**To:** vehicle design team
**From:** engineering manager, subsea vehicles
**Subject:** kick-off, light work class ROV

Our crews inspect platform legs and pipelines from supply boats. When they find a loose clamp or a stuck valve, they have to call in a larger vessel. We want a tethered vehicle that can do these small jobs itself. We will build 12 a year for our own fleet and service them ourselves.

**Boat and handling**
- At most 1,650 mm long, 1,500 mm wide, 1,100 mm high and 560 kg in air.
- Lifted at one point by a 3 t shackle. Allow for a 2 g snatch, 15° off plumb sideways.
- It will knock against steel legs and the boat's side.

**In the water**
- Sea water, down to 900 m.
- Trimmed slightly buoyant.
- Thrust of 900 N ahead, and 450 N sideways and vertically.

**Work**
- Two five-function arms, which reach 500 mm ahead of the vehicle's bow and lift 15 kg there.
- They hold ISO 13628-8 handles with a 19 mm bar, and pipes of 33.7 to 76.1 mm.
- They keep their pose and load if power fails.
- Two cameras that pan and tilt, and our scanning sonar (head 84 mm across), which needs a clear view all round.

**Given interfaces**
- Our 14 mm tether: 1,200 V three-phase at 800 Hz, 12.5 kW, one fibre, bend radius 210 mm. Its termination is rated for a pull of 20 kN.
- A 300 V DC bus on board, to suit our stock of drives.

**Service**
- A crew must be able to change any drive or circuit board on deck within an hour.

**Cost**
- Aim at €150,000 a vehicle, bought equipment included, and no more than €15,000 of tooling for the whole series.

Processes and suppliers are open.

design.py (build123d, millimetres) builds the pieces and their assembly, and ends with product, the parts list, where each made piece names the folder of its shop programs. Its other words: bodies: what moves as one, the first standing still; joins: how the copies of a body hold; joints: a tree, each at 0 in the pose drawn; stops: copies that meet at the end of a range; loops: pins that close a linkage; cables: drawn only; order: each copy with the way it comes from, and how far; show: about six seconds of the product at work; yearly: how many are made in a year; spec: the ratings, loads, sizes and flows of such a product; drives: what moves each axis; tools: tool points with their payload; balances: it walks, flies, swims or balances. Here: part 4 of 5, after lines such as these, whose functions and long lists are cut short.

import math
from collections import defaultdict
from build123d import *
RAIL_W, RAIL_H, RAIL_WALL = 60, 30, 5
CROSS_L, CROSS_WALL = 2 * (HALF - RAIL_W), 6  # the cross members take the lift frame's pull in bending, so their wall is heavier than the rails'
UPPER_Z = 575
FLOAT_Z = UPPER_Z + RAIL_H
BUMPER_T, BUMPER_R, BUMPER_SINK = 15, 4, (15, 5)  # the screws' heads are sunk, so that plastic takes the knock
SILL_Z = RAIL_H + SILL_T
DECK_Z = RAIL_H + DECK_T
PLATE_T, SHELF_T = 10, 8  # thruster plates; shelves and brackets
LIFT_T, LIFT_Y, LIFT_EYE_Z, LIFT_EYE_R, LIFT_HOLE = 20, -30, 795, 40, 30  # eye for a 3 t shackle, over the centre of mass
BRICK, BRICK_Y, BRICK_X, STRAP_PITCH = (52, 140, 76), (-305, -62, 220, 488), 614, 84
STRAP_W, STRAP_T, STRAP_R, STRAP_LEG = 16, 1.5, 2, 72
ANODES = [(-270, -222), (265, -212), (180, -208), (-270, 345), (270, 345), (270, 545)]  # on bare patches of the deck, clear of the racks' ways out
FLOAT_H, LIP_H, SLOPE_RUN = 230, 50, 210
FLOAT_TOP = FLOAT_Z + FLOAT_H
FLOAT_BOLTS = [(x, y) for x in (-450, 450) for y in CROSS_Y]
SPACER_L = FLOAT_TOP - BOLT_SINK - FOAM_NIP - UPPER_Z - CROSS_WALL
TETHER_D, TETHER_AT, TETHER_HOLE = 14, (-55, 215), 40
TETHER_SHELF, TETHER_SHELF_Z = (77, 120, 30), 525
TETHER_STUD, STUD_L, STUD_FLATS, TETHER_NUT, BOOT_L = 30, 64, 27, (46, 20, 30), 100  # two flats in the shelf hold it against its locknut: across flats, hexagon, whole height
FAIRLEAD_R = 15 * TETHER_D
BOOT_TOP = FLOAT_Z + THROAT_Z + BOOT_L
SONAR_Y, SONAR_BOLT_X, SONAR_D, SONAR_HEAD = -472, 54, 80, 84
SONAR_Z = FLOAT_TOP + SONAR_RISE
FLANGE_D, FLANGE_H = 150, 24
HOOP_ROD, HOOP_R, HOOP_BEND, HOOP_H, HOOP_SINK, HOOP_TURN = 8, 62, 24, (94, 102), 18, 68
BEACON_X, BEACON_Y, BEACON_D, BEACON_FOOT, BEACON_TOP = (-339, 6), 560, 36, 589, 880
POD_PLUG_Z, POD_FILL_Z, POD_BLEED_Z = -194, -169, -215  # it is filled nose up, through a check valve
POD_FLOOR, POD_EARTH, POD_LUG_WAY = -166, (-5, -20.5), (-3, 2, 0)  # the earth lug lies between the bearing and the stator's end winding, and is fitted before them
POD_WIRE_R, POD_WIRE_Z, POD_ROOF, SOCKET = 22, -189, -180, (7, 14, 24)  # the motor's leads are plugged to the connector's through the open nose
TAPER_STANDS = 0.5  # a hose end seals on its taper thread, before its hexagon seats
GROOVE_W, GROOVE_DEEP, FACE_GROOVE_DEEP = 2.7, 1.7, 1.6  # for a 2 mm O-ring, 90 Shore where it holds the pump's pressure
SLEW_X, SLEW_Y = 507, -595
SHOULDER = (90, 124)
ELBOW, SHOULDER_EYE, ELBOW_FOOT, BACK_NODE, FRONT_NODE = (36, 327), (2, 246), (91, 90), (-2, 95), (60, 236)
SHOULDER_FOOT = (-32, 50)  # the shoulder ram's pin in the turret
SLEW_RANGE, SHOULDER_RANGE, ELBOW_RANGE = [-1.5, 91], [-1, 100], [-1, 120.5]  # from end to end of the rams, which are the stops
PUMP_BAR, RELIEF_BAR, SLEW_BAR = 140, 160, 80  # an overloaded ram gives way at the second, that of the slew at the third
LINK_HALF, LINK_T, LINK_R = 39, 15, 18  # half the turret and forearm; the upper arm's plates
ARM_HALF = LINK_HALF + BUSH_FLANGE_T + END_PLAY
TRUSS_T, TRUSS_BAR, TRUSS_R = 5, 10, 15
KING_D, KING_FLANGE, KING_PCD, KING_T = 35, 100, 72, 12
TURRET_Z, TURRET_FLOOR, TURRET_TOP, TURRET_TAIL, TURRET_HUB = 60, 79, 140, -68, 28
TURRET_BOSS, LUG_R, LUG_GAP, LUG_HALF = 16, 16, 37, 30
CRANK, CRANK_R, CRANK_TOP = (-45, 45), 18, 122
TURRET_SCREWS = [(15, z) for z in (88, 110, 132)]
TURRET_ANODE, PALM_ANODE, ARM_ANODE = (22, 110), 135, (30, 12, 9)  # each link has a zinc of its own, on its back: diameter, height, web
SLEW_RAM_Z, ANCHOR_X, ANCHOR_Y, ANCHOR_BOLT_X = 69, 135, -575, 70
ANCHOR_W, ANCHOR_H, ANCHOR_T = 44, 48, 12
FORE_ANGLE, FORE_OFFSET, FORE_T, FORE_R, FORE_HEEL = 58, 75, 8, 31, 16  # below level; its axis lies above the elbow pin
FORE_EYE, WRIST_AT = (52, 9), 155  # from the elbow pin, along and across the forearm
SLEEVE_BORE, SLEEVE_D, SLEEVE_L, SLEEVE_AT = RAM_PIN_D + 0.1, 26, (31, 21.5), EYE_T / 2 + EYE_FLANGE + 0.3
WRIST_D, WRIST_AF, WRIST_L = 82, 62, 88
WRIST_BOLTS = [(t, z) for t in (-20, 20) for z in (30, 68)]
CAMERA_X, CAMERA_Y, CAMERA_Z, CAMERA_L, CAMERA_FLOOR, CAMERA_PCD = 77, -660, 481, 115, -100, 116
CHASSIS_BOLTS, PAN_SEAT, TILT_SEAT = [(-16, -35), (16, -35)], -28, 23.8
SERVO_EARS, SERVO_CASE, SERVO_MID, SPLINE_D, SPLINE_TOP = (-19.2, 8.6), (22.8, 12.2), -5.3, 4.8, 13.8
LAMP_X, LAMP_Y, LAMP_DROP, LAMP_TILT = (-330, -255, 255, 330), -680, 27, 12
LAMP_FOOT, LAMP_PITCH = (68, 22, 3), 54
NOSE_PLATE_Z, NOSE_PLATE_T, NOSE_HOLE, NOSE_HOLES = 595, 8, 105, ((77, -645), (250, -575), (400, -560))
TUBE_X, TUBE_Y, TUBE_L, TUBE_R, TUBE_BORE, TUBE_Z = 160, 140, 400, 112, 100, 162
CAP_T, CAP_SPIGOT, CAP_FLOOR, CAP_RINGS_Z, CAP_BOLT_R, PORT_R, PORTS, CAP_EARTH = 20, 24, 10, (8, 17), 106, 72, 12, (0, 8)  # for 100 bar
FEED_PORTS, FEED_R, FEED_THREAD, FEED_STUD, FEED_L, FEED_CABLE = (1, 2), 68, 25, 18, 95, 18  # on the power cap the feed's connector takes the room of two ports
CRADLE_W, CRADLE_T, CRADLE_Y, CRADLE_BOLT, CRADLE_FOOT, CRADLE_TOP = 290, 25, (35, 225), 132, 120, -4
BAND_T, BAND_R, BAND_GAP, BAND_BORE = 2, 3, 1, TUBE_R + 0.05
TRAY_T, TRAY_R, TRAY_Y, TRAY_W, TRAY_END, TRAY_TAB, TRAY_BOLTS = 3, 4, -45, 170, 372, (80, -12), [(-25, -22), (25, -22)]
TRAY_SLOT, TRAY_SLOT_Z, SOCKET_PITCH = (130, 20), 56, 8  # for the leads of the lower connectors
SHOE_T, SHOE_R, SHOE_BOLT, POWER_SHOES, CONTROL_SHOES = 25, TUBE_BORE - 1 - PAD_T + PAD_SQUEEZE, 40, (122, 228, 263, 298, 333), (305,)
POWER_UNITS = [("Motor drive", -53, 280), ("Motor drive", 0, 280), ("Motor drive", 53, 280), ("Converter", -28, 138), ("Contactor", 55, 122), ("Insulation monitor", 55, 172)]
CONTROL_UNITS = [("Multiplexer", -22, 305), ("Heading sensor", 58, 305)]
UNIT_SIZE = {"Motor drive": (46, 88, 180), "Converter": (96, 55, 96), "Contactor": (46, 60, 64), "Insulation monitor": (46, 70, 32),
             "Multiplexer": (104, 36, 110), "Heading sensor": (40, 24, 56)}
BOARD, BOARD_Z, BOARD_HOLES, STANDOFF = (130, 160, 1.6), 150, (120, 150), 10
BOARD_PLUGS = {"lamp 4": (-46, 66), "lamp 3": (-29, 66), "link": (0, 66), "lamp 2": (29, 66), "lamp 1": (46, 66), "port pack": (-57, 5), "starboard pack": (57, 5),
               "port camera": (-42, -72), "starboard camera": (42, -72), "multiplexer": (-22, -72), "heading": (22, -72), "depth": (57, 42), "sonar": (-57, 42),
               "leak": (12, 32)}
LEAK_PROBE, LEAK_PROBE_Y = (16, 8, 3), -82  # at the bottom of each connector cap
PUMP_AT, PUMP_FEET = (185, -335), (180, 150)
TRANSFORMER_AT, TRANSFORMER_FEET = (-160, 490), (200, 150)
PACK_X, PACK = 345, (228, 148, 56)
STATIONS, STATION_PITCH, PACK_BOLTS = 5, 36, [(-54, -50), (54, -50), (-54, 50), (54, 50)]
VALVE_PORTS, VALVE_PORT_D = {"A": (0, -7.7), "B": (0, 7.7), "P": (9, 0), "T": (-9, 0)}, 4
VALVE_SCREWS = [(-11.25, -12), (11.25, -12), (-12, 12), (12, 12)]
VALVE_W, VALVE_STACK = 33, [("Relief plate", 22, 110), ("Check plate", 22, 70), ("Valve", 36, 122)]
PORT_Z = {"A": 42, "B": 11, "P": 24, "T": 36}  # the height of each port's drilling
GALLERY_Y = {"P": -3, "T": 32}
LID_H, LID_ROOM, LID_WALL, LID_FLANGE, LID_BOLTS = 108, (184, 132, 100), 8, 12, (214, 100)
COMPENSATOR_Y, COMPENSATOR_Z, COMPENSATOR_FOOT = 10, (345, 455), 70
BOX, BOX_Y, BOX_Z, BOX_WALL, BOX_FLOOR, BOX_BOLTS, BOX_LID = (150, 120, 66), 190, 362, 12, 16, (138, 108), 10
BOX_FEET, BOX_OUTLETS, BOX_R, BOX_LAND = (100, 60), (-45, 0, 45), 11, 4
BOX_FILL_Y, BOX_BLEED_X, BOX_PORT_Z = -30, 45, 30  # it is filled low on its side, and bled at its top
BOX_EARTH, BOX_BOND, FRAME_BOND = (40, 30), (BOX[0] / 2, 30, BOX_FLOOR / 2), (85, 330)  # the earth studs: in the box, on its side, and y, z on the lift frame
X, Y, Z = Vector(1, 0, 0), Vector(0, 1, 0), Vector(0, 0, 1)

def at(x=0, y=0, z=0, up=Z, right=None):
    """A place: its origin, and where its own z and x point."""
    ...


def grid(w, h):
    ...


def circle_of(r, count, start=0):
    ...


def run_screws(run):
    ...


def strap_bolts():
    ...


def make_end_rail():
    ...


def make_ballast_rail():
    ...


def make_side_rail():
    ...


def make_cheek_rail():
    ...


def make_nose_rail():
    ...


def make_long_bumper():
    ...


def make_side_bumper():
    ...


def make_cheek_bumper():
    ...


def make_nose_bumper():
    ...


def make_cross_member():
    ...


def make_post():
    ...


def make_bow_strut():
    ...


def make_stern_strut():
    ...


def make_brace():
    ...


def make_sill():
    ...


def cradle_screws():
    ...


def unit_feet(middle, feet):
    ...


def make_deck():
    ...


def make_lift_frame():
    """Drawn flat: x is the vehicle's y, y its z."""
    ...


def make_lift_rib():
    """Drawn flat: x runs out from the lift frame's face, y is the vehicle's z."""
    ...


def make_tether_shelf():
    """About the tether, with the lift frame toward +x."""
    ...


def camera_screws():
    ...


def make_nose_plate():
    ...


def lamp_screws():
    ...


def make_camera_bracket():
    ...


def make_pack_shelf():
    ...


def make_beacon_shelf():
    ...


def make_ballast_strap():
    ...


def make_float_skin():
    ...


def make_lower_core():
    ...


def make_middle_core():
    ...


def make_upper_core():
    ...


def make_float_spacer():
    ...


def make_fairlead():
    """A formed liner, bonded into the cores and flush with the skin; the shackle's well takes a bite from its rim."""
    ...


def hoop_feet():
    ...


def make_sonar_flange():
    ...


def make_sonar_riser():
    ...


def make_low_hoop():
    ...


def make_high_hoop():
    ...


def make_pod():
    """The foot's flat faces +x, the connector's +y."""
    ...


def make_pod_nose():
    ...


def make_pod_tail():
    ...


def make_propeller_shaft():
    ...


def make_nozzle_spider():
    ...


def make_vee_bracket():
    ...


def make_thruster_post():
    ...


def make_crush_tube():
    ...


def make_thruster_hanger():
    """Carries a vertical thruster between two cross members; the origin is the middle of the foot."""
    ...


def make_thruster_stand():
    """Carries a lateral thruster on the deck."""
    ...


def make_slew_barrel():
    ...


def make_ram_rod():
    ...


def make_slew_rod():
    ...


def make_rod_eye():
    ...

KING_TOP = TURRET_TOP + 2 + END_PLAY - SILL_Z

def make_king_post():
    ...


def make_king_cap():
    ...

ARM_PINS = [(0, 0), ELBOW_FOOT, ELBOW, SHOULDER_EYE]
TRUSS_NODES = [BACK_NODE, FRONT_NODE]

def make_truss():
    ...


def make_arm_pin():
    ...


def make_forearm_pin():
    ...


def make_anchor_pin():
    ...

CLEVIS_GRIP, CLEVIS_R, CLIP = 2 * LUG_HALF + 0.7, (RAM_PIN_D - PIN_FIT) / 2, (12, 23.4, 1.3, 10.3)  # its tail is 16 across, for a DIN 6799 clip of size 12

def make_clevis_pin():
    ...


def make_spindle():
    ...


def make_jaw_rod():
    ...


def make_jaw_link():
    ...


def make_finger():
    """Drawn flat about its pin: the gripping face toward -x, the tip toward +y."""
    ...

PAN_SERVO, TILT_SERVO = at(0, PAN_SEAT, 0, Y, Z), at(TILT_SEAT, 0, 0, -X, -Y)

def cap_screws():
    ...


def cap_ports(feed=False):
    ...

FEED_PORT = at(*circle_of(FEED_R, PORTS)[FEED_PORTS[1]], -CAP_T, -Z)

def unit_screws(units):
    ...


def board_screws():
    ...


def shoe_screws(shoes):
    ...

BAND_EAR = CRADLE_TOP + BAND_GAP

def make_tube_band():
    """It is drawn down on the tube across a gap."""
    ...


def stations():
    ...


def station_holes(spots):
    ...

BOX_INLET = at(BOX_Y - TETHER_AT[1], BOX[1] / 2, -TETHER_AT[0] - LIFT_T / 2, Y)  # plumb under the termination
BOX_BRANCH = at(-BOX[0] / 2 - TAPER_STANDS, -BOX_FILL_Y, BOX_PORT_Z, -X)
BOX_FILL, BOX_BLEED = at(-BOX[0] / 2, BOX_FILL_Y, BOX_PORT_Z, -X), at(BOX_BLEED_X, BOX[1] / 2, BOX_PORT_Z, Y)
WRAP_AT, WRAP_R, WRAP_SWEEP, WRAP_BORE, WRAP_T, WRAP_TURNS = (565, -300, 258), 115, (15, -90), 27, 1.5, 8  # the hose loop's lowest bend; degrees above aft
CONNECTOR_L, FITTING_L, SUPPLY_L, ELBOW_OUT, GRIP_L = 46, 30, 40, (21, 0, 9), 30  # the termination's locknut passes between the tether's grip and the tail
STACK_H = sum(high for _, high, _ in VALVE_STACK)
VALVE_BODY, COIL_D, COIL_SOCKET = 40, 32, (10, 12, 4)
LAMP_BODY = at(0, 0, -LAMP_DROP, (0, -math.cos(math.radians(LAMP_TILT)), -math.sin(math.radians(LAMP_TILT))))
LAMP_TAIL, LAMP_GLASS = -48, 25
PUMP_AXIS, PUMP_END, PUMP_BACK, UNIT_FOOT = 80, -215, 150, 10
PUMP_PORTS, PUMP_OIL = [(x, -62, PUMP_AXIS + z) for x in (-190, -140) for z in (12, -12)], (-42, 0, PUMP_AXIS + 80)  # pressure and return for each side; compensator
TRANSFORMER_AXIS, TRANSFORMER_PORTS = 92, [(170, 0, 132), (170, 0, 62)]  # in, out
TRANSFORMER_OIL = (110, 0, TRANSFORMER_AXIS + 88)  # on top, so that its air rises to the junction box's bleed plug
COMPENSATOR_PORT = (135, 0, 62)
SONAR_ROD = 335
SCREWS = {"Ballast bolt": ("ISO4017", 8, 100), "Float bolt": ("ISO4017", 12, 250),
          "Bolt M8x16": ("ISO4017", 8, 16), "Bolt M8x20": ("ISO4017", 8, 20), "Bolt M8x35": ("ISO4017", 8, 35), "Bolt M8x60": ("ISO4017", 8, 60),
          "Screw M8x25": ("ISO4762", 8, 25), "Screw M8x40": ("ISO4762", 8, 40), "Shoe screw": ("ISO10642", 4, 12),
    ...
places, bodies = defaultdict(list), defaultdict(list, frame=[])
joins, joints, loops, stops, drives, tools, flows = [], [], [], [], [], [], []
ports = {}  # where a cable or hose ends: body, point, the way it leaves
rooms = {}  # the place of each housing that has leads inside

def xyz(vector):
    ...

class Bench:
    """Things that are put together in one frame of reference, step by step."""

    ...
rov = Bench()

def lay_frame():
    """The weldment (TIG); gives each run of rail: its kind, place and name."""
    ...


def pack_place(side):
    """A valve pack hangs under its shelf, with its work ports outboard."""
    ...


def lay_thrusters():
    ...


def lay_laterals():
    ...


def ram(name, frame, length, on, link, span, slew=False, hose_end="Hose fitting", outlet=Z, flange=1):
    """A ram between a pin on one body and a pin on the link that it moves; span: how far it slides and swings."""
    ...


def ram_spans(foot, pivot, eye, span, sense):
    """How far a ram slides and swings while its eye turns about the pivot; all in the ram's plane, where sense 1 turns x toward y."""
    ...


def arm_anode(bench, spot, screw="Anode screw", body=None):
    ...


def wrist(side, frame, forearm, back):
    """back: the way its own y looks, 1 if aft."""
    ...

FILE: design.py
def arm(side, sign):
    """sign: -1 on starboard. The arm is drawn folded inboard; aft says which way its own y looks."""
    aft, frame = -sign, at(sign * SLEW_X, SLEW_Y, 0, right=X * -sign)
    turret, upper, fore = f"{side} turret", f"{side} upper arm", f"{side} forearm"
    node = lambda p: (SHOULDER[0] + p[0], SHOULDER[1] + p[1])
    flat = lambda p, y=0: Vector(p[0], y, p[1])
    along, across = Vector(math.cos(math.radians(FORE_ANGLE)), 0, -math.sin(math.radians(FORE_ANGLE))), Vector(math.sin(math.radians(FORE_ANGLE)), 0, math.cos(math.radians(FORE_ANGLE)))
    on_forearm = lambda s, t, y=0: flat(node(ELBOW), y) + along * s + across * t
    fore_eye = (on_forearm(*FORE_EYE).X, on_forearm(*FORE_EYE).Z)
    site = Bench(frame)
    site.steps = rov.steps

    site.put("King post", at(z=SILL_Z), travel=20)
    site.put("King screw", *[at(x, y, SILL_Z + KING_T) for x, y in circle_of(KING_PCD / 2, 4, 45)], travel=120)
    anchor, crank = Vector(SLEW_X - ANCHOR_X, aft * (ANCHOR_Y - SLEW_Y), SLEW_RAM_Z), Vector(CRANK[0], aft * CRANK[1], SLEW_RAM_Z)
    line = (crank - anchor).normalized()
    slew, slew_by = ram(f"{side} slew", frame * at(*anchor, line, Z.cross(line) * sign), (crank - anchor).length, "frame", turret,
                        ram_spans((anchor.X, ANCHOR_Y - SLEW_Y), (0, 0), CRANK, SLEW_RANGE, -1), slew=True, flange=sign)
    site.put("Anchor pin", at(*anchor), travel=16)
    site.take(f"{side} slew ram", slew, Z, 110)

    head = Bench(frame, turret)
    block = head.put("Starboard turret" if sign < 0 else "Port turret")
    head.put("King bush", at(z=TURRET_TOP), at(z=TURRET_Z, up=-Z), travel=28, press=block)
    head.put("Long bush", *[at(*flat(SHOULDER, k * LINK_HALF), Y * k) for k in (-1, 1)], travel=23, press=block)
    head.put("Pin screw", *[at(*flat(p, -aft * LINK_HALF), Y * -aft) for p in TURRET_SCREWS])
    arm_anode(head, at(*flat(TURRET_ANODE, aft * LINK_HALF), Y * aft))
    line = flat(node(SHOULDER_EYE)) - flat(node(SHOULDER_FOOT))
    lifter, shoulder_by = ram(f"{side} shoulder", frame * at(*flat(node(SHOULDER_FOOT)), line, line.cross(Y)), line.length, turret, upper,
                              ram_spans(SHOULDER_FOOT, (0, 0), SHOULDER_EYE, SHOULDER_RANGE, -1))
    head.take(f"{side} shoulder ram", lifter, line.normalized(), 40)
    pin = head.put("Clevis pin", at(*flat(node(SHOULDER_FOOT), -aft * LUG_HALF), Y * -aft), travel=70)
    head.put("Pin clip", at(*flat(node(SHOULDER_FOOT), aft * (CLEVIS_GRIP - LUG_HALF + 0.025)), Y * aft, -Z), way=Z, travel=28, snap=pin)
    site.take(turret, head, Z, 90)
    site.put("King cap", at(z=SILL_Z + KING_TOP), travel=10)
    site.put("Cap screw", at(z=SILL_Z + KING_TOP + SHELF_T))
    pin = site.put("Clevis pin", at(crank.X, crank.Y, CRANK_TOP), travel=90, body=turret)
    site.put("Pin clip", at(crank.X, crank.Y, CRANK_TOP - CLEVIS_GRIP - CLIP[2] - 0.025, Z, Y * -aft), way=Y * aft, travel=28, body=turret, snap=pin)

    def cheek(bench, k):
        bench.put("Arm plate", at(*flat(SHOULDER, k * ARM_HALF + LINK_T * (k > 0)), -Y), way=Y * k, travel=24, body=upper)
        bench.put("Truss", at(*flat(SHOULDER, k * (ARM_HALF + LINK_T) + TRUSS_T * (k > 0)), -Y), way=Y * k, travel=10, body=upper)
        if k == aft:
            bench.put("Arm pin", *[at(*flat(node(p)), Y) for p in ARM_PINS], way=Y * -k, travel=24, body=upper)
        for p in TRUSS_NODES:
            spot = at(*flat(node(p), k * (ARM_HALF + LINK_T + TRUSS_T)), Y * k)
            if k == aft and p == BACK_NODE:
                arm_anode(bench, spot, body=upper)
            else:
                bench.put("Plate screw", spot, body=upper)
        bench.put("Pin washer", *[at(*flat(node(p), k * (ARM_HALF + LINK_T + TRUSS_T)), Y * k) for p in ARM_PINS], travel=5, body=upper)
        bench.put("Pin screw", *[at(*flat(node(p), k * (ARM_HALF + LINK_T + TRUSS_T + 1.6)), Y * k) for p in ARM_PINS], body=upper)

    def sleeves(bench, k):
        for piece, p, start in (("Long sleeve", SHOULDER_EYE, SLEEVE_AT), ("Short sleeve", ELBOW_FOOT, 18.4)):
            bench.put(piece, at(*flat(node(p), k * start), Y * k), way=Y * -aft, travel=104, body=upper)

    back = Bench(frame, upper)
    cheek(back, aft)
    sleeves(back, aft)
    site.take(upper, back, [Y * aft * 122, X * 60, Y * -aft * 400])

    lower = Bench(frame, fore)
    lower.take(f"{side} wrist", wrist(side, frame * at(*on_forearm(WRIST_AT, FORE_OFFSET), along, across), fore, -aft), along, 10)
    line = flat(fore_eye) - flat(node(ELBOW_FOOT))
    bender, elbow_by = ram(f"{side} elbow", frame * at(*flat(node(ELBOW_FOOT)), line, Y.cross(line)), line.length, upper, fore,
                           ram_spans(node(ELBOW_FOOT), node(ELBOW), fore_eye, ELBOW_RANGE, 1), hose_end="Hose elbow", outlet=Y * aft)
    for k in (1, -1):
        plate = lower.put("Forearm plate", at(*on_forearm(0, 0, k * WRIST_AF / 2 + FORE_T * (k > 0)), -Y, along), way=Y * k, travel=12)
        lower.put("Short bush", at(*on_forearm(0, 0, k * LINK_HALF), Y * k), travel=12, press=plate)
        if k > 0:
            lower.put("Heel spacer", at(*on_forearm(FORE_HEEL, FORE_OFFSET), Y), way=-Y, travel=10)
        spots = [at(*on_forearm(s, FORE_OFFSET + t, k * LINK_HALF), Y * k) for s, t in [(FORE_HEEL, 0)] + [(WRIST_AT + z, t) for t, z in WRIST_BOLTS]]
        if k == aft:
            arm_anode(lower, spots.pop(-2))
        lower.put("Plate screw", *spots)
        if k > 0:
            lower.put("Forearm pin", at(*flat(fore_eye), Y), way=-Y, travel=12)
            lower.put("Short sleeve", at(*flat(fore_eye, SLEEVE_AT), Y), way=-Y, travel=74)
            lower.take(f"{side} elbow ram", bender, -Y, 64)
            lower.put("Short sleeve", at(*flat(fore_eye, -SLEEVE_AT), -Y), travel=34)
    site.take(fore, lower, Y * -aft, 130)
    sleeves(site, -aft)
    cheek(site, -aft)

    site.joint(f"{side} slew", "hinge", "frame", (0, 0, TURRET_TOP), Z * sign, SLEW_RANGE, turret)
    site.joint(f"{side} shoulder", "hinge", turret, flat(SHOULDER), Y, SHOULDER_RANGE, upper, after={f"{side} slew": 90})
    site.joint(f"{side} elbow", "hinge", upper, flat(node(ELBOW)), -Y, ELBOW_RANGE, fore, after={f"{side} slew": 90, f"{side} shoulder": 45})
    # A ram pushes 6.9 kN and pulls 4.7 kN. Over their ranges the slew swings out with 110 to 170 N m (pull, at its reliefs' 80 bar), the shoulder lifts with 170 to 280 (pull),
    # the elbow with 155 to 360 (push). Rated is about the mean of that, peak the push at the best lever, and the brake the check plate under the valve
    for joint, by, rated, peak, speed in (("slew", slew_by, 140, 245, 20), ("shoulder", shoulder_by, 240, 405, 20), ("elbow", elbow_by, 290, 360, 25)):
        drives.append({"joint": f"{side} {joint}", "by": by, "rated": rated, "peak": peak, "speed": speed, "brake": True})


def lay_arms():
    arm("starboard", -1)
    arm("port", 1)
    rov.put("Anchor block", at(0, ANCHOR_Y, SILL_Z), way=-Y, travel=110)
    rov.put("Anchor plate", at(0, ANCHOR_Y, SILL_Z + ANCHOR_H), way=[Z * 13, Y * -120])
    rov.put("Anchor screw", *[at(side * ANCHOR_BOLT_X, ANCHOR_Y, SILL_Z + ANCHOR_H + ANCHOR_T) for side in (-1, 1)])


def camera(side, frame):
    pan, tilt = f"{side} camera pan", f"{side} camera tilt"
    bench, mount, yoke = Bench(frame), Bench(frame), Bench(frame, pan)

    def servo(bench, spot, body):
        pair = [bench.set("Servo", spot), bench.set("Servo output", spot, body)]
        bench.step(pair, Plane(spot).z_dir, 18)
        bench.put("Servo screw", *[spot * Pos(x, 0, 2.5) for x in SERVO_EARS])
        drives.append({"joint": body, "by": pair, "rated": 0.06, "peak": 0.18, "speed": 300})
        bench.port(body, spot, (SERVO_MID - SERVO_CASE[0] / 2, 0, -13), -X)
        return pair[1]

    rooms[f"{side} camera"] = frame
    bench.put("Camera can")
    bench.connect(f"{side} camera", "Connector", at(0, 0, -CAMERA_L, -Z))
    mount.put("Camera chassis")
    bench.take(pan + " chassis", mount, Z, 104)
    bench.put("Screw M4x10", *[at(x, y, CAMERA_FLOOR + 4) for x, y in CHASSIS_BOLTS])
    pan_spline = servo(mount, PAN_SERVO, pan)
    fork = yoke.put("Camera yoke", glue=pan_spline)
    holder = yoke.put("Imager holder", way=-X, travel=4, body=tilt, glue=servo(yoke, TILT_SERVO, tilt))
    yoke.put("Imager", travel=14, body=tilt, glue=holder)
    yoke.port(tilt + " imager", Location(), (0, 0, -6), -Z, tilt)
    mount.take(pan + " yoke", yoke, Y, 4)
    bench.put("Dome O-ring", at(z=-FACE_GROOVE_DEEP / 2), travel=6)
    bench.put("Dome", travel=30)
    bench.put("Dome ring", travel=76)
    bench.joint(pan, "hinge", "frame", (0, 0, 0), Y, [-90, 90])
    bench.joint(tilt, "hinge", pan, (0, 0, 0), -X, [-85, 65])
    return bench


def lay_cameras():
    for side, name in ((-1, "starboard"), (1, "port")):
        frame = at(side * CAMERA_X, CAMERA_Y, CAMERA_Z, -Y)
        rov.take(name + " camera", camera(name, frame), -Y, 60)
        rov.put("Screw M6x20", *[frame * at(x, y, -CAMERA_L - SHELF_T, -Z) for x, y in camera_screws()], singly=True)
    for k, x in enumerate(LAMP_X):
        spot = at(x, LAMP_Y, NOSE_PLATE_Z)
        lamp = [rov.set("Lamp", spot), rov.set("Lamp window", spot * LAMP_BODY * Pos(0, 0, LAMP_GLASS))]
        rov.step(lamp, -Z, 45)
        joins.append([*lamp, "glue"])  # potted in by the lamp's maker
        rov.port(f"lamp {k + 1}", spot * LAMP_BODY, Z * LAMP_TAIL, -Z)
    rov.put("Screw M6x12", *[at(x, LAMP_Y, NOSE_PLATE_Z - LAMP_FOOT[2], -Z) for x in lamp_screws()])


def housing(name, frame, units, shoes, leads):
    bench, cap, blind = Bench(frame), Bench(frame), Bench(frame * at(0, 0, TUBE_L, -Z, -X))
    rooms[name] = frame
    bench.put("Pressure tube")
    power = name == "power"
    plate = cap.put("Power cap" if power else "Connector cap")
    blind.put("Blind cap")
    for end in (cap, blind):
        for z in CAP_RINGS_Z:
            end.put("Cap O-ring", at(z=z), travel=22)
    if power:
        cap.connect("power: feed", "Power connector", FEED_PORT)
    blind.put("Fill plug", at(0, PORT_R, -CAP_T, -Z), travel=12)
    for (x, y), lead in zip(cap_ports(power), leads):
        if lead == "Depth sensor":
            cap.put(lead, at(x, y, -CAP_T, -Z), travel=14)
            cap.port(f"{name}: {lead} inside", at(x, y, -CAP_T), Z * 9)
        else:
            cap.connect(f"{name}: {lead}", CONNECTORS.get(lead, "Motor connector" if power else "Connector"), at(x, y, -CAP_T, -Z))
    cap.earth(name + " earth", at(*CAP_EARTH, CAP_FLOOR, right=Y if power else X))
    cap.put("Leak probe", probe := at(0, LEAK_PROBE_Y, CAP_FLOOR), travel=20, glue=plate)
    cap.port(name + " leak", probe, Z * LEAK_PROBE[2])
    cap.put(name.capitalize() + " tray", travel=20)
    cap.put("Screw M6x12", *[at(x, y, CAP_FLOOR + TRAY_T) for x, y in TRAY_BOLTS])
    for z in shoes:
        cap.put("Shoe pad", at(z=z), way=-Y, travel=10, glue=cap.put("Tray shoe", at(z=z), way=-Y, travel=10))
    cap.put("Shoe screw", *[at(x, TRAY_Y, z, Y) for x, z in shoe_screws(shoes)])
    for piece, x, z in units:
        copy, (_, high, long) = cap.put(piece, at(x, TRAY_Y, z), way=Y, travel=10), UNIT_SIZE[piece]
        for way in range(5):
            cap.port(f"{copy} {way + 1}", at(x, TRAY_Y, z), ((way - 2) * SOCKET_PITCH, high + 4, 4 - long / 2), -Z)
    cap.put("Screw M4x10", *[at(x, TRAY_Y - TRAY_T, z, -Y) for x, z in unit_screws(units)])
    if name == "control":
        cap.put("Standoff", *[at(x, TRAY_Y, z, Y) for x, z in board_screws()], travel=10)
        cap.put("Screw M3x6", *[at(x, TRAY_Y - TRAY_T, z, -Y) for x, z in board_screws()])
        cap.put("Controller board", board := at(0, TRAY_Y + STANDOFF, BOARD_Z, Y), travel=10)
        for plug, (x, y) in BOARD_PLUGS.items():
            cap.port("board " + plug, board, (x, y, BOARD[2]))
        cap.put("Screw M3x6", *[at(x, TRAY_Y + STANDOFF + BOARD[2], z, Y) for x, z in board_screws()])
    for end, label, way, travel in ((cap, "rack", -Z, TRAY_END + 5), (blind, "blind cap", Z, 30)):
        bench.take(f"{name} {label}", end, way, travel)
        bench.put("Screw M5x30", *[at(x, y, -CAP_T if end is cap else TUBE_L + CAP_T, way) for x, y in cap_screws()])
    return bench


# The leads of each connector cap, anticlockwise from its own +x
POWER_LEADS = ["port vertical propeller", "starboard vertical propeller", "stern lateral propeller", "starboard upper propeller", "starboard lower propeller",
               "link", "bow lateral propeller", "pump", "port lower propeller", "port upper propeller"]
CONTROL_LEADS = ["starboard pack", "lamp 1", "lamp 2", "starboard camera", "sonar", "port camera", "lamp 3", "lamp 4", "port pack", "link", "fibre", "Depth sensor"]
CONNECTORS = {"link": "Link connector", "fibre": "Fibre connector"}
POWER_FRAME, CONTROL_FRAME = at(TUBE_X, TUBE_Y + TUBE_L / 2, TUBE_Z, -Y, X), at(-TUBE_X, TUBE_Y - TUBE_L / 2, TUBE_Z, Y, -X)


def lay_housings():
    for side, name, *inside in ((1, "power", POWER_FRAME, POWER_UNITS, POWER_SHOES, POWER_LEADS), (-1, "control", CONTROL_FRAME, CONTROL_UNITS, CONTROL_SHOES, CONTROL_LEADS)):
        cradles = [at(side * TUBE_X, y, TUBE_Z, -Y) for y in CRADLE_Y]
        rov.put("Cradle", *cradles, way=Z, travel=20)
        rov.put("Screw M8x25", *[at(x, y, RAIL_H, -Z) for x, y in cradle_screws() if x * side > 0])
        rov.take(name + " housing", housing(name, *inside), [Z * 120, Y * 820])
        rov.put("Tube band", *cradles, way=Z, travel=125, clamp=f"Pressure tube-{len(places['Pressure tube'])}")
        rov.put("Screw M8x25", *[spot * at(k * CRADLE_BOLT, BAND_EAR + BAND_T, 0, Y) for spot in cradles for k in (-1, 1)], way=[Z * 60, Y * -110, Z * 450])


COIL_LEADS = {"a": -3, "+": 0, "b": 3}  # a valve's two coils share their 24 V


def deck_bolts(feet):
    rov.put("Bolt M8x35", *[at(x, y, RAIL_H, -Z) for x, y in feet], singly=True)
    rov.put("Locknut M8", *[at(x, y, DECK_Z + UNIT_FOOT) for x, y in feet], travel=16, singly=True)


def lay_hydraulics():
    box = Bench(at(-LIFT_T / 2, BOX_Y, BOX_Z, -X, -Y))
    rooms["box"] = box.frame
    box.put("Junction box")
    box.put("Terminal block", at(z=BOX_FLOOR), travel=55)
    box.put("Screw M4x10", at(-30, 0, BOX_FLOOR + 4), at(30, 0, BOX_FLOOR + 4))
    box.earth("box earth", at(*BOX_EARTH, BOX_FLOOR, right=-X))
    box.earth("box bond", at(*BOX_BOND, X, -Y))
    box.put("Tether grip", BOX_INLET, travel=14)
    box.port("tether", BOX_INLET, Z * GRIP_L)
    box.port("tether inside", BOX_INLET, Z * -10, -Z)
    box.port("tether terminal", at(-18, 0, BOX_INLET.position.Z), Y * 13, Y)
    for name, way in (("feed", -X), ("fibre", X)):
        box.port(name + " terminal", at(z=BOX_PORT_Z), way * 24, way)
    box.connect("box branch", "Hose fitting", BOX_BRANCH)
    for x, name, piece in zip(BOX_OUTLETS, ("feed", "box oil", "fibre"), ("Supply connector", "Hose fitting", "Fibre connector")):
        box.connect(name, piece, at(x, -BOX[1] / 2, BOX_PORT_Z, -Y))
    box.put("Box O-ring", at(z=BOX[2] - FACE_GROOVE_DEEP / 2), travel=5)
    box.put("Box lid", at(z=BOX[2]), travel=5)
    box.put("Screw M5x20", *[at(x, y, BOX[2] + BOX_LID) for x, y in grid(*BOX_BOLTS)])
    box.put("Fill valve", BOX_FILL, travel=12)
    box.put("Fill plug", BOX_BLEED, travel=12)
    rov.take("junction box", box, [Z * 40, X * -90, Y * -70, Z * 560])
    rov.put("Screw M6x30", *[at(LIFT_T / 2, BOX_Y + u, BOX_Z + v, X) for u, v in grid(*BOX_FEET)])
    rov.earth("frame bond", at(-LIFT_T / 2, *FRAME_BOND, -X, Z))
    for z, name in zip(COMPENSATOR_Z, ("pump compensator", "box compensator")):
        spot = at(LIFT_T / 2, COMPENSATOR_Y, z, X, Y if name[0] == "b" else -Y)
        rov.put("Compensator", spot, travel=20)
        rov.put("Screw M8x40", *[at(-LIFT_T / 2, COMPENSATOR_Y + k * COMPENSATOR_FOOT / 2, z, -X) for k in (-1, 1)])
        rov.port(name, spot, COMPENSATOR_PORT, X)
    spot = at(*PUMP_AT, DECK_Z)
    rov.put("Pump unit", spot, travel=20)
    deck_bolts(unit_feet(PUMP_AT, PUMP_FEET))
    rov.port("pump", spot, (PUMP_BACK, 0, PUMP_AXIS), X)
    rov.port("pump oil", spot, PUMP_OIL)
    for name, tip in zip(("pump starboard feed", "pump starboard tank", "pump port feed", "pump port tank"), PUMP_PORTS):
        rov.port(name, spot, tip, -Y)
    spot = at(*TRANSFORMER_AT, DECK_Z)
    rov.put("Transformer", spot, way=[Z * 35, X * -90, Y * 320])
    deck_bolts(unit_feet(TRANSFORMER_AT, TRANSFORMER_FEET))
    for name, tip in zip(("transformer in", "transformer out"), TRANSFORMER_PORTS):
        rov.port(name, spot, tip, X)
    rov.connect("transformer oil", "Hose fitting", spot * Pos(TRANSFORMER_OIL) * Pos(0, 0, TAPER_STANDS))
    length, width, height = PACK
    for side, name in ((-1, "starboard"), (1, "port")):
        pack, lid, top, level = Bench(pack_place(side)), Bench(pack_place(side)), height + LID_H, height
        pack.put("Manifold")
        for piece, high, _ in VALVE_STACK:
            pack.put(piece, *[at(x, 0, level) for x in stations()], travel=10)
            level += high
        pack.put("Screw M5x90", *[at(x, y, level) for x, y in station_holes(VALVE_SCREWS)])
        rooms[name + " pack"] = pack.frame
        for k, x in enumerate(stations()):
            for pole, y in COIL_LEADS.items():
                pack.port(f"{name} coil {k + 1}{pole}", at(x, y, level), Z * COIL_SOCKET[2])
                pack.port(f"{name} pin {k + 1}{pole}", at(x / 12, y, top), Z * -9, -Z)
        lid.put("Valve lid", at(z=height))
        lid.connect(name + " pack", "Connector", at(z=top))
        lid.put("Lid O-ring", at(z=height + FACE_GROOVE_DEEP / 2), way=-Z, travel=5)
        pack.take(name + " valve lid", lid, Z, 90)
        pack.put("Screw M6x25", *[at(x, y, height + LID_FLANGE) for x, y in grid(*LID_BOLTS)])
        pack.put("Fill valve", at(STATION_PITCH, 0, top), travel=12)
        pack.put("Fill plug", *[at(x + VALVE_PORTS["T"][0], width / 2, PORT_Z["T"], Y) for x in stations()], travel=12)
        for k, x in enumerate(stations()[::side]):
            for line in "AB":
                pack.connect(f"{name} {line}{k + 1}", "Hose fitting", at(x, -width / 2 - TAPER_STANDS, PORT_Z[line], -Y))
        for line, gallery in (("feed", "P"), ("tank", "T")):
            y, z = GALLERY_Y[gallery], PORT_Z[gallery]
            pack.connect(f"{name} {line}", "Supply fitting", at(side * length / 2, y, z, X * side))
            flows.append({"of": "oil", "bar": PUMP_BAR if line == "feed" else 3, "in": pack.point(side * (length / 2 + SUPPLY_L - 2), y, z), "out": pack.point(side * (12 - length / 2), y, z), "bore": 3})
            pack.put("Gallery plug", at(-side * length / 2, y, z, X * -side), travel=12)
        rov.take(name + " valve pack", pack, -Z, 20)
        rov.put("Bolt M8x20", *[pack_place(side) * at(x, y, -SHELF_T, -Z) for x, y in PACK_BOLTS])


def lay_anodes():
    rov.put("Anode", *[at(x, y, DECK_Z) for x, y in ANODES], travel=10, singly=True)
    rov.put("Screw M8x40", *[at(x, y, DECK_Z + 19) for x, y in ANODES], singly=True)
    rov.put("Locknut M8", *[at(x, y, RAIL_H, -Z) for x, y in ANODES], travel=18, singly=True)


def lay_trim(runs):
    for side, (_, _, base) in ((-1, runs[3]), (1, runs[1])):
        rov.put("Rivet nut M8", *[at(side * BRICK_X, y, RAIL_H) for y in strap_bolts()], travel=20, crimp=base)
        for y in BRICK_Y:
            weight = Bench(at(side * BRICK_X, y, RAIL_H))
            brick = weight.put("Ballast brick")
            weight.put("Ballast strap", *[at(0, k * STRAP_PITCH / 2, BRICK[2]) for k in (-1, 1)], travel=76)
            weight.put("Ballast bolt", *[at(0, k * STRAP_PITCH / 2, BRICK[2] + STRAP_T) for k in (-1, 1)])
            rov.take(brick.lower(), weight, [Z * 24, X * side * 90])
    for kind, spot, base in runs:
        rov.put("Rivet nut M6", *[spot * at(x, 0, 0, -Y) for x in run_screws(kind)], travel=18, crimp=base)
        rov.put(kind.capitalize() + " bumper", spot, way=-Plane(spot).y_dir, travel=20)
        rov.put("Bumper screw", *[spot * at(x, BUMPER_SINK[1] - BUMPER_T, 0, -Y) for x in run_screws(kind)], travel=32)


def lay_float():
    foam, guard = Bench(at(z=FLOAT_Z)), Bench(at(0, SONAR_Y, SONAR_Z))
    low = foam.put("Lower core")
    high = foam.put("Upper core", travel=10, glue=foam.put("Middle core", travel=10, glue=low))
    foam.put("Fairlead", at(*TETHER_AT), travel=FAIRLEAD_R, glue=high)
    foam.put("Float skin", travel=FLOAT_H + 5, glue=high)
    rov.take("float", foam, Z, 270)
    foot = UPPER_Z + CROSS_WALL
    rov.put("Float spacer", *[at(x, y, foot) for x, y in FLOAT_BOLTS], travel=FLOAT_TOP - UPPER_Z)
    rov.put("Float washer", *[at(x, y, foot + SPACER_L) for x, y in FLOAT_BOLTS])
    rov.put("Float bolt", *[at(x, y, foot + SPACER_L + 3) for x, y in FLOAT_BOLTS])
    rov.put("Locknut M12", *[at(x, y, UPPER_Z, -Z) for x, y in FLOAT_BOLTS], travel=18, singly=True)
    rov.put("Tether termination", socket := at(*TETHER_AT, TETHER_SHELF_Z + TETHER_SHELF[2]), travel=FLOAT_TOP - TETHER_SHELF_Z + STUD_L)
    rov.put("Termination nut", at(*TETHER_AT, TETHER_SHELF_Z, -Z), travel=STUD_L - TETHER_SHELF[2] + 1)
    rov.port("tether tails", socket, Z * -STUD_L, -Z)
    rov.port("tether boot", at(*TETHER_AT, BOOT_TOP), Z * 0)
    rov.put("Sonar riser", at(0, SONAR_Y, FLOAT_TOP))
    rov.put("Sonar", at(0, SONAR_Y, SONAR_Z), travel=175)
    rov.port("sonar", at(0, SONAR_Y, SONAR_Z), Z * -170, -Z)
    guard.put("Sonar flange")
    for piece, turn in (("Low hoop", HOOP_TURN), ("High hoop", HOOP_TURN + 90)):
        guard.put(piece, Pos(0, 0, FLANGE_H) * Rot(0, 0, turn), travel=125)
    seat = HOOP_R + HOOP_ROD / 2 + SCREWS["Set screw"][2]
    guard.put("Set screw", *[at(x * seat / HOOP_R, y * seat / HOOP_R, FLANGE_H / 2 + 1, (x, y, 0), Z) for x, y in hoop_feet()], travel=12)
    guard.put("Sonar rod", *[at(side * SONAR_BOLT_X, 0, 14) for side in (-1, 1)], way=-Z, travel=16)
    rov.take("sonar guard", guard, Z, SONAR_ROD)
    rov.put("Locknut M8", *[at(side * SONAR_BOLT_X, SONAR_Y, UPPER_Z, -Z) for side in (-1, 1)], travel=18, singly=True)
    for piece, x in zip(("Beacon", "Strobe"), BEACON_X):
        rov.put(piece, at(x, BEACON_Y, BEACON_FOOT), travel=265)


frame_runs = lay_frame()
lay_anodes()
lay_housings()
lay_hydraulics()
lay_laterals()
lay_thrusters()
lay_arms()
lay_cameras()
lay_trim(frame_runs)
lay_float()


# ======================================================================== Cables and hoses
# Supply rails
#   1200 V 800 Hz three-phase, 6.5 A: surface cabinet (left out), tether, junction box, transformer-rectifier.
#   300 V DC, 42 A (65 A for 10 s), 50 A fuse: transformer-rectifier, power housing, 100 A contactor, three motor drives; the converter is fed ahead of the contactor.
#     All loads at their rating take 35.5 A. The drives report their currents, and the board scales the thrusters so that the sum stays under 42 A, or 55 A for 10 s.
#     The feed has cores of 10 mm2 and each drive's lead of 6 mm2, which the 50 A fuse guards; each drive has a 25 A fuse of its own.
#   24 V DC, 25 A: converter, link cable, 15 A fuse on the controller board; lamps 6.7 A, valves 3.3 A, cameras 0.8 A, contactor, sonar and multiplexer 1.2 A.
#     The link's plug has two pins each for 24 V and return, and one each for earth, the contactor's coil and the two wires of RS485.
#     Each lamp (3 A), half of a valve pack (2 A), camera (1 A) and the sonar (1 A) has its own fuse, and so have the processor and multiplexer (2 A), so a flooded cable stops nothing else.
#   5 V DC, three regulators of 2 A on the controller board: one for processor, depth and heading sensors, and one for each camera, whose imager and stalled servos take 1.5 A.
# Loads
#   Eight thrusters, 3.5 A (7 A peak), and the pump motor, 5.5 A: one 8 A channel each of the motor drives; phases and Hall wires share one cable.
#   Twenty valve coils, 0.33 A: pulsed by low-side drivers on the board, one cable to each pack. The check plates hold the arms when the coils are off.
#   Four lamps, 1.7 A, and the contactor coil: a MOSFET each on the board. Four camera servos: pulses from the board, in the camera cables, and a three-core lead each.
#   Video and sonar data: multiplexer, fibre, tether. Commands come back that way and reach the board by RS485; a second RS485 bus in the link cable serves drives and insulation monitor.
#   Plugs on the board that carry unlike pins differ in series or number of pins: cameras XH 4, multiplexer XH 5, heading PH 4, depth XH 3, sonar XH 2, leak PH 2, lamps VH 2.
#   Depth and heading sensors: a serial line each to the board. Leak probes: that of the control housing on an input of the board, that of the power housing on the insulation monitor.
# Earth: the tether's earth core ends on a stud in the junction box, and a lead bonds the frame to that. A core of each cable goes on to transformer, housings, pump and pods.
#   In each pod it ends on a stud in bare metal. So the deck's anodes guard the pods too, and the insulation monitor finds a fault or sea water in one.
#   The cabinet has the tether's fuses and an insulation monitor for the 1200 V. That in the power housing watches the 300 V: under 100 kohm the board warns the pilot,
#   under 30 kohm it drops the contactor, and if the fault stays the cabinet trips. Transformer, pump, pods, lamps and housings give their heat to the sea, and run only briefly on deck.
#   The arms turn on plastic, so each link has its own anode; the hoses' wire braid bonds the rams to the frame.
# Stop: the pilot's stop button opens the cabinet's contactor, which kills the tether. If commands cease, the board drops the vehicle's contactor and all valves.
cables = []
BLACK_LEAD, GREY_HOSE, YELLOW_LEAD, EARTH_LEAD = "black rubber", "#77797d plastic", "#e8b81c plastic", "#5f9e2f plastic"
BUNDLES = {"Cable tie": 25, "Hose tie": 27}  # as the ties draw them together
SIDES = (("starboard", -1), ("port", 1))


def via(*points, room=None, side=None):
    """Points along a way, in a housing's own coordinates or, for a side, as they lie to port; a fourth word names the link that carries one."""
    if room:
        return [(f"{room} {p[3]}" if p[3:] else "frame", (rooms[room] * Location(p[:3])).position) for p in points]
    sign = dict(SIDES).get(side, 1)
    return [(f"{side} {p[3]}" if p[3:] else "frame", Vector(sign * p[0], p[1], p[2])) for p in points]


def headings(points):
    """The direction at each inner point: that of the circle through it and its neighbours."""
    return [((b - a).normalized() * (c - b).length + (c - b).normalized() * (b - a).length).normalized() for a, b, c in zip(points, points[1:], points[2:])]


def lead(d, start, way, end, finish=BLACK_LEAD):
    (first, a, out), (last, b, back) = ports[start], ports[end]
    inner = headings([Vector(a), *[p for _, p in way], Vector(b)])
    through = [[first, a, out], *[[body, xyz(p), xyz(t)] for (body, p), t in zip(way, inner)], [last, b, xyz(-Vector(back))]]
    cables.append({"d": d, "finish": finish, "through": through})


def seat(trunk, across, u, v):
    """The way of one line in a tied bundle: u along across."""
    points = [p for _, p in trunk]
    ways = [(points[1] - points[0]).normalized(), *headings(points), (points[-1] - points[-2]).normalized()]
    line, side = [], Vector(across)
    for (body, p), way in zip(trunk, ways):
        side = (side - way * side.dot(way)).normalized()
        line.append((body, p + side * u + way.cross(side) * v))
    return line


def tie(piece, trunk, *spots):
    """Ties round a bundle, at these points of its way."""
    points = [p for _, p in trunk]
    names = [rov.set(piece, at(*points[k], way := headings(points)[k - 1], way.cross(X))) for k in spots]
    rov.steps.append({"put": names, "in_place": "tied"})


# The ten hoses of each arm hang free in one wrapped loop, and each is 70 mm or more longer than its longest reach. Here their points ride on the nearest link
for side, sign in SIDES:
    x, y, z = WRAP_AT
    bend = [(x, y + WRAP_R * math.cos(a), z + WRAP_R * math.sin(a)) for a in map(math.radians, (44, 22, -8, -38, -68, -97, -118))]
    loop = via(*bend, (530, -448, 200, "turret"), (487, -497, 285, "turret"), (455, -515, 375, "upper arm"), (425, -520, 450, "upper arm"), (387, -528, 495, "upper arm"), side=side)
    tie("Hose tie", loop, 5)  # the wrap can't creep down past it
    rov.steps.append({"put": [rov.set("Hose wrap", at(sign * x, y, z))], "in_place": "wound"})
    ends = [("A1", -6.5, 8.5, 6, via((540, -400, 135), (450, -458, 105), (260, -470, 88), (180, -478, 72), side=side), "slew base"),
            ("B1", 0, 8.5, 6, via((548, -404, 135), (460, -468, 100), (315, -478, 75), side=side), "slew head"),
            ("A2", 6.5, 3, 7, via((570, -480, 180), (545, -572, 198, "turret"), side=side), "shoulder base"),
            ("B2", 6.5, 9, 7, via((570, -480, 205), (535, -578, 300, "turret"), side=side), "shoulder head"),
            ("A3", -6.5, 2, 8, via((420, -498, 235, "upper arm"), (325, -515, 237, "upper arm"), side=side), "elbow base"),
            ("B3", 0, 2, 9, via((420, -508, 335, "upper arm"), (335, -520, 350, "upper arm"), side=side), "elbow head"),
            ("A4", -6.5, -4.5, 12, via((305, -572, 522, "forearm"), side=side), "wrist 1"),
            ("B4", 0, -4.5, 12, via((307, -590, 524, "forearm"), side=side), "wrist 2"),
            ("A5", 6.5, -3.5, 12, via((295, -540, 515, "forearm"), (232, -560, 435, "forearm"), side=side), "jaw 1"),
            ("B5", 3, -10, 12, via((300, -570, 538, "forearm"), (232, -620, 485, "forearm"), (196, -625, 400, "forearm"), side=side), "jaw 2")]
    for line, u, v, count, tail, end in ends:
        _, y, z = ports[f"{side} {line}"][1]
        head = via((500 if line[0] == "A" else 520, y + (bend[0][1] - y) / 6, z - 35), side=side)
        lead(6, f"{side} {line}", head + seat(loop, X * sign, u, v * sign)[:count] + tail, f"{side} {end}", GREY_HOSE if line[1] in "123" else BLACK_LEAD)

# Single cables are also tied to the frame where they pass it, and those ties are left out
# The tether, as far as the crane's hook, and the supply
ports["hook"] = ["frame", [0, 75, 965], [-0.33, 0.83, -0.45]]
lead(TETHER_D, "tether boot", via((-48, 196, 820), (-28, 146, 912)), "hook", YELLOW_LEAD)
lead(10, "tether", [], "tether tails")
lead(8, "tether inside", [], "tether terminal")
lead(2.5, "tether inside", via((-12, 36, 40), (6, 31, 22), room="box"), "box earth", EARTH_LEAD)
lead(3, "box bond", [], "frame bond", EARTH_LEAD)
lead(5, "feed terminal", [], "feed inside")
lead(3, "fibre terminal", [], "fibre inside")
lead(10, "feed", via((-34, 262, 216), (-14, 318, 228), (20, 362, 272), (52, 425, 286), (70, 482, 222)), "transformer in")
lead(FEED_CABLE, "transformer out", via((60, 505, 100), (112, 562, 102), (166, 592, 158), (190, 545, 213)), "power: feed")
lead(6, "fibre", via((-41, 125, 222), (-44, 20, 240), (-40, -110, 215), (-85, -190, 150), (-185, -180, 118)), "control: fibre")
lead(10, "power: link", via((60, 440, 160), (35, 410, 185), (-20, 325, 196), (-28, 180, 198), (-28, -20, 200), (-38, -130, 140), (-85, -195, 85), (-160, -175, 85)), "control: link")

# Motors
lead(9, "power: port upper propeller", via((252, 447, 165), (295, 425, 290), (320, 350, 440), (360, 295, 505)), "port upper propeller")
lead(9, "power: port lower propeller", via((238, 452, 124), (350, 395, 240), (480, 350, 285), (550, 305, 280)), "port lower propeller")

lead(9, "power: port vertical propeller", via((238, 448, 222), (252, 390, 330), (275, 230, 390), (300, 10, 430), (355, -85, 475)), "port vertical propeller")
lead(9, "power: starboard vertical propeller", via((125, 445, 255), (50, 395, 340), (-100, 345, 420), (-300, 265, 475)), "starboard vertical propeller")
lead(9, "power: starboard upper propeller", via((70, 443, 210), (15, 405, 275), (-120, 380, 290), (-330, 360, 290), (-480, 345, 275), (-555, 305, 290)), "starboard upper propeller")
lead(9, "power: starboard lower propeller", via((60, 440, 200), (25, 395, 235), (-100, 377, 250), (-270, 368, 225), (-325, 355, 130), (-360, 310, 65)), "starboard lower propeller")
lead(9, "power: stern lateral propeller", via((100, 460, 210), (85, 530, 190), (25, 548, 205)), "stern lateral propeller")
lead(9, "power: bow lateral propeller", via((115, 445, 95), (45, 410, 125), (28, 335, 190), (28, 120, 205), (28, -90, 228), (32, -180, 330), (25, -212, 440), (13, -265, 482)), "bow lateral propeller")
lead(10, "power: pump", via((210, 450, 85), (300, 425, 80), (365, 330, 55), (355, 150, 50), (320, -60, 60), (300, -170, 90), (375, -260, 105), (385, -320, 115)), "pump")
for name in [joint["name"] for joint in joints if joint["name"].endswith("propeller")]:
    lead(3, name + " inside", via((1, 14, POD_PLUG_Z - 2), room=name), name + " cable plug")
    lead(3, name + " stator", via((-22.5, 1.2, POD_FLOOR - 2), (-20.2, 1.5, POD_ROOF - 1.5), (-8, 1, POD_WIRE_Z), room=name), name + " motor plug")
    lead(1.5, name + " inside", via((-2, 18, POD_PLUG_Z - 1), (-14, 0, POD_WIRE_Z - 4), (-21, -2, POD_ROOF), (-22.5, -1, POD_FLOOR - 2), (-22, -5, POD_FLOOR + 3), room=name), name + " earth", EARTH_LEAD)

# Valve packs, lamps, cameras and sonar
lead(8, "control: starboard pack", via((-245, -195, 185), (-305, -230, 240), (-342, -290, 300)), "starboard pack")
lead(8, "control: port pack", via((-115, -170, 110), (-20, -215, 130), (150, -222, 185), (300, -245, 235), (342, -295, 305)), "port pack")
riser = via((-150, -205, 300), (-150, -212, 420), (-145, -258, 520), (-140, -350, 545))
lead(8, "control: lamp 1", via((-175, -230, 165)) + seat(riser, X, -9, 0) + via((-115, -445, 550), (-310, -545, 562)), "lamp 1")
lead(8, "control: lamp 2", via((-160, -195, 248)) + seat(riser, X, -4.5, 8) + via((-155, -450, 560), (-240, -545, 565)), "lamp 2")
lead(8, "control: lamp 3", via((-105, -180, 175)) + seat(riser, X, 4.5, -8) + via((-60, -390, 560), (130, -440, 560), (235, -530, 565)), "lamp 3")
lead(8, "control: lamp 4", via((-120, -170, 150)) + seat(riser, X, -4.5, -8) + via((-55, -388, 528), (160, -445, 548), (305, -530, 562)), "lamp 4")
lead(8, "control: starboard camera", via((-148, -190, 265)) + seat(riser, X, 4.5, 8) + via((-115, -430, 525)), "starboard camera")
lead(8, "control: port camera", via((-105, -180, 205)) + seat(riser, X, 9, 0)[:3] + via((-100, -385, 515), (45, -410, 490)), "port camera")
lead(7, "control: sonar", via((-130, -180, 225)) + seat(riser, X, 0, 0) + via((-60, -392, 550), (-4, -400, FLOAT_Z - 5), (0, -440, FLOAT_Z + 27)), "sonar")
tie("Cable tie", riser, 1, 2)
for side, _ in SIDES:
    room = side + " camera"
    lead(2, room + " inside", via((3, -3, -85), (17, -22, -62), (10, -41, -42), room=room), room + " pan")
    lead(2, room + " inside", via((2, 3, -85), (27, 6, -25), (33, 16, -21, "pan"), (34, 22, -16, "pan"), room=room), room + " tilt")
    lead(2, room + " inside", via((-3, 1, -85), (-24, 5, -62), (-18, 12, -36), (-3, 4, -22, "tilt"), room=room), room + " tilt imager")
for side, _ in SIDES:
    for k, x in enumerate(stations()):
        for pole, y in COIL_LEADS.items():
            drop, sign, low = 9 if abs(x) == STATION_PITCH else 5, math.copysign(1, x), PACK[2] + STACK_H + COIL_SOCKET[2]
            z = PACK[2] + LID_H - 9 - drop
            way = [(x / 12 + sign * (drop + 2), y, z), (x - sign * (z - low + 2), y, z)] if x else []
            lead(1, f"{side} pin {k + 1}{pole}", via(*way, room=side + " pack"), f"{side} coil {k + 1}{pole}")

# Inside the power housing: ways 1 to 5 of each unit's keyed socket
for x in (32, 39):  # plus and minus
    lead(6, "power: feed inside", via((x, 41, 47), room="power"), "Contactor-1 1")
lead(3, "Contactor-1 1", via((30, 12, 72), (2, 10, 68), room="power"), "Converter-1 5")
lead(2.5, "power: feed inside", via((29, 58, 14), (14, 52, 26), (0, 38, 15), room="power"), "power earth", EARTH_LEAD)
lead(7, "Contactor-1 3", via((48, 38, 70), (32, 64, 100), (-30, 57, 150), room="power"), "Motor drive-1 5")
lead(7, "Contactor-1 4", via((57, 41, 68), (45, 64, 100), room="power"), "Motor drive-2 5")
lead(7, "Contactor-1 5", via((66, 41, 70), (62, 63, 100), room="power"), "Motor drive-3 5")
lead(2, "Insulation monitor-1 1", via((28, 32, 120), (0, 28, 84), (-15, 18, 78), room="power"), "Converter-1 4")
lead(2, "Insulation monitor-1 2", via((25, 36, 95), (2, 42, 35), room="power"), "power earth", EARTH_LEAD)
lead(2, "Insulation monitor-1 3", via((50, 38, 148), (41, 47, 165), room="power"), "Motor drive-3 1")
lead(2, "Insulation monitor-1 4", via((45, 33, 115), (-5, 32, 78), (-30, 18, 76), room="power"), "Converter-1 2")
lead(1.5, "power leak", via((0, -76, 34), (2, -58, 53), (30, -28, 58), (68, -2, 64), (80, 20, 86), (75, 29, 125), room="power"), "Insulation monitor-1 5")
lead(4, "power: link inside", via((-49, -51, 22), (-49, -42, 30), (-42, -10, 58), room="power"), "Converter-1 1")
lead(1.5, "power: link inside", via((-49, -49, 14), (-47, -38, 28), (10, -5, 50), room="power"), "Contactor-1 2")
lead(2, "power: link inside", via((-53, -50, 14), (-60, -35, 30), (-72, 25, 90), room="power"), "Motor drive-1 1")
lead(2, "Motor drive-1 1", via((-58, 58, 176), (-28, 58, 176), room="power"), "Motor drive-2 1")
lead(2, "Motor drive-2 1", via((-5, 58, 176), (25, 58, 176), room="power"), "Motor drive-3 1")
lead(4, "power: starboard lower propeller inside", via((-70, -19, 14), (-61, 26, 75), room="power"), "Motor drive-1 2")
lead(4, "power: starboard upper propeller inside", via((-70, 19, 14), room="power"), "Motor drive-1 3")
lead(4, "power: stern lateral propeller inside", via((-51, 51, 14), room="power"), "Motor drive-1 4")
lead(4, "power: starboard vertical propeller inside", via((-19, 70, 14), room="power"), "Motor drive-2 2")
lead(4, "power: bow lateral propeller inside", via((-19, -70, 14), (-17, -62, 45), (-12, -25, 58), (-5, 35, 85), room="power"), "Motor drive-2 3")
lead(4, "power: pump inside", via((19, -70, 14), (18, -62, 45), (15, -25, 58), (12, 35, 85), room="power"), "Motor drive-2 4")
lead(4, "power: port vertical propeller inside", via((70, 19, 14), (54, 66, 60), (50, 72, 105), room="power"), "Motor drive-3 2")
lead(4, "power: port upper propeller inside", via((70, -19, 14), (78, 20, 50), (66, 54, 100), room="power"), "Motor drive-3 3")
lead(4, "power: port lower propeller inside", via((51, -51, 14), (56, -40, 30), (80, 8, 60), (76, 46, 110), (66, 45, 165), room="power"), "Motor drive-3 4")

# Inside the control housing
lead(4, "control: starboard pack inside", via((70, 19, 14), (62, 15, 105), room="control"), "board starboard pack")
lead(4, "control: port pack inside", via((-19, -70, 14), (-20, -62, 45), (-26, -25, 58), (-40, 8, 95), (-54, 5, 132), room="control"), "board port pack")
lead(4, "control: link inside", via((19, -70, 14), (17, -62, 48), (25, -30, 53), (5, 1, 68), room="control"), "board link")
lead(2.5, "control: link inside", via((22, -68, 14), (48, -40, 28), (46, -2, 20), room="control"), "control earth", EARTH_LEAD)
lead(3, "control: lamp 1 inside", via((51, 51, 14), (48, 25, 65), room="control"), "board lamp 1")
lead(3, "control: lamp 2 inside", via((19, 70, 14), (25, 35, 65), room="control"), "board lamp 2")
lead(3, "control: lamp 3 inside", via((-70, -19, 14), (-45, 5, 60), room="control"), "board lamp 3")
lead(3, "control: lamp 4 inside", via((-51, -51, 14), (-50, -40, 30), (-48, -6, 65), room="control"), "board lamp 4")
lead(2, "control: Depth sensor inside", via((70, -19, 14), (62, -2, 85), room="control"), "board depth")
lead(2, "control: sonar inside", via((-52, 49, 14), (-56, 25, 85), room="control"), "board sonar")
lead(3, "control: starboard camera inside", via((-18, 68, 14), (30, 30, 180), room="control"), "board starboard camera")
lead(3, "control: port camera inside", via((-71, 17, 14), (-50, 15, 180), room="control"), "board port camera")
lead(2, "control: port camera inside", via((-70, 21, 14), (-48, 22, 180), room="control"), "Multiplexer-1 1")
lead(2, "control: sonar inside", via((-50, 52, 14), (-35, 25, 180), room="control"), "Multiplexer-1 2")
lead(2, "control: starboard camera inside", via((-20, 71, 14), (-16, 30, 180), room="control"), "Multiplexer-1 4")
lead(2, "control: fibre inside", via((51, -51, 14), (52, -40, 30), (38, 15, 90), (8, 10, 200), room="control"), "Multiplexer-1 5")
lead(1.5, "control leak", via((0, -76, 34), (-4, -58, 53), (-8, -30, 57), (-10, -8, 75), (2, -8, 106), room="control"), "board leak")
lead(3, "board multiplexer", [], "Multiplexer-1 3")
lead(2, "board heading", via((30, -14, 229), room="control"), "Heading sensor-1 1")

# Oil: supply and return, and the compensators
# The starboard pair pass over the way of the control housing's rack
lead(10, "pump starboard feed", via((-12, -440, 175), (-50, -445, 305), (-230, -455, 340), (-325, -510, 440), (-345, -505, 530)), "starboard feed")
lead(10, "pump starboard tank", via((-18, -452, 155), (-45, -460, 300), (-210, -470, 350), (-290, -510, 440), (-310, -503, 518)), "starboard tank")
lead(10, "pump port feed", via((85, -438, 130), (250, -440, 150), (320, -470, 290), (342, -510, 450), (347, -505, 530)), "port feed")
lead(10, "pump port tank", via((85, -440, 106), (245, -452, 128), (300, -475, 290), (310, -510, 445), (313, -503, 518)), "port tank")
lead(6, "pump oil", via((135, -315, 245), (95, -235, 275), (72, -180, 338)), "pump compensator")
lead(6, "box oil", via((-15, 188, 242), (35, 186, 285), (68, 190, 420)), "box compensator")
lead(6, "box branch", via((-44, 345, 372), (-50, 440, 325)), "transformer oil")


def copies(piece, shape):
    return [shape.moved(place) for place in places[piece]]


if __name__ == "__main__":
    assembly = Compound(children=[
        *copies("End rail", make_end_rail()),  # End rail
        *copies("Ballast rail", make_ballast_rail()),  # Ballast rail
        *copies("Side rail", make_side_rail()),  # Side rail
        *copies("Cheek rail", make_cheek_rail()),  # Cheek rail
        *copies("Nose rail", make_nose_rail()),  # Nose rail
        *copies("Cross member", make_cross_member()),  # Cross member
        *copies("Post", make_post()),  # Post
        *copies("Bow strut", make_bow_strut()),  # Bow strut
        *copies("Stern strut", make_stern_strut()),  # Stern strut
        *copies("Brace", make_brace()),  # Brace
        *copies("Sill", make_sill()),  # Sill
        *copies("Deck", make_deck()),  # Deck
        *copies("Lift frame", make_lift_frame()),  # Lift frame
        *copies("Thruster post", make_thruster_post()),  # Thruster post
        *copies("Thruster stand", make_thruster_stand()),  # Thruster stand
        *copies("Thruster hanger", make_thruster_hanger()),  # Thruster hanger
        *copies("Pack shelf", make_pack_shelf()),  # Pack shelf
        *copies("Beacon shelf", make_beacon_shelf()),  # Beacon shelf
        *copies("Nose plate", make_nose_plate()),  # Nose plate
        *copies("Camera bracket", make_camera_bracket()),  # Camera bracket
        *copies("Lift rib", make_lift_rib()),  # Lift rib
        *copies("Tether shelf", make_tether_shelf()),  # Tether shelf
        *copies("Crush tube", make_crush_tube()),  # Crush tube
        *copies("Long bumper", make_long_bumper()),  # Long bumper
        *copies("Side bumper", make_side_bumper()),  # Side bumper
        *copies("Cheek bumper", make_cheek_bumper()),  # Cheek bumper
        *copies("Nose bumper", make_nose_bumper()),  # Nose bumper
        *copies("Ballast strap", make_ballast_strap()),  # Ballast strap
        *copies("Low hoop", make_low_hoop()),  # Low hoop
        *copies("High hoop", make_high_hoop()),  # High hoop
        *copies("Propeller shaft", make_propeller_shaft()),  # Propeller shaft
        *copies("Vee bracket", make_vee_bracket()),  # Vee bracket
        *copies("Ram rod", make_ram_rod()),  # Ram rod
        *copies("Slew rod", make_slew_rod()),  # Slew rod
        *copies("Rod eye", make_rod_eye()),  # Rod eye
        *copies("King post", make_king_post()),  # King post
        *copies("King cap", make_king_cap()),  # King cap
        *copies("Truss", make_truss()),  # Truss
        *copies("Anchor pin", make_anchor_pin()),  # Anchor pin
        *copies("Clevis pin", make_clevis_pin()),  # Clevis pin
        *copies("Spindle", make_spindle()),  # Spindle
        *copies("Tube band", make_tube_band()),  # Tube band
        *copies("Float spacer", make_float_spacer()),  # Float spacer
        *copies("Arm pin", make_arm_pin()),  # Arm pin
        *copies("Forearm pin", make_forearm_pin()),  # Forearm pin
        *copies("Jaw rod", make_jaw_rod()),  # Jaw rod
        *copies("Finger", make_finger()),  # Finger
        *copies("Jaw link", make_jaw_link()),  # Jaw link
        *copies("Fairlead", make_fairlead()),  # Fairlead
        *copies("Float skin", make_float_skin()),  # Float skin
        *copies("Lower core", make_lower_core()),  # Lower core
        *copies("Middle core", make_middle_core()),  # Middle core
        *copies("Upper core", make_upper_core()),  # Upper core
        *copies("Sonar flange", make_sonar_flange()),  # Sonar flange
        *copies("Sonar riser", make_sonar_riser()),  # Sonar riser
        *copies("Pod", make_pod()),  # Pod
        *copies("Pod nose", make_pod_nose()),  # Pod nose
        *copies("Pod tail", make_pod_tail()),  # Pod tail
        *copies("Nozzle spider", make_nozzle_spider()),  # Nozzle spider
        *copies("Slew barrel", make_slew_barrel()),  # Slew barrel
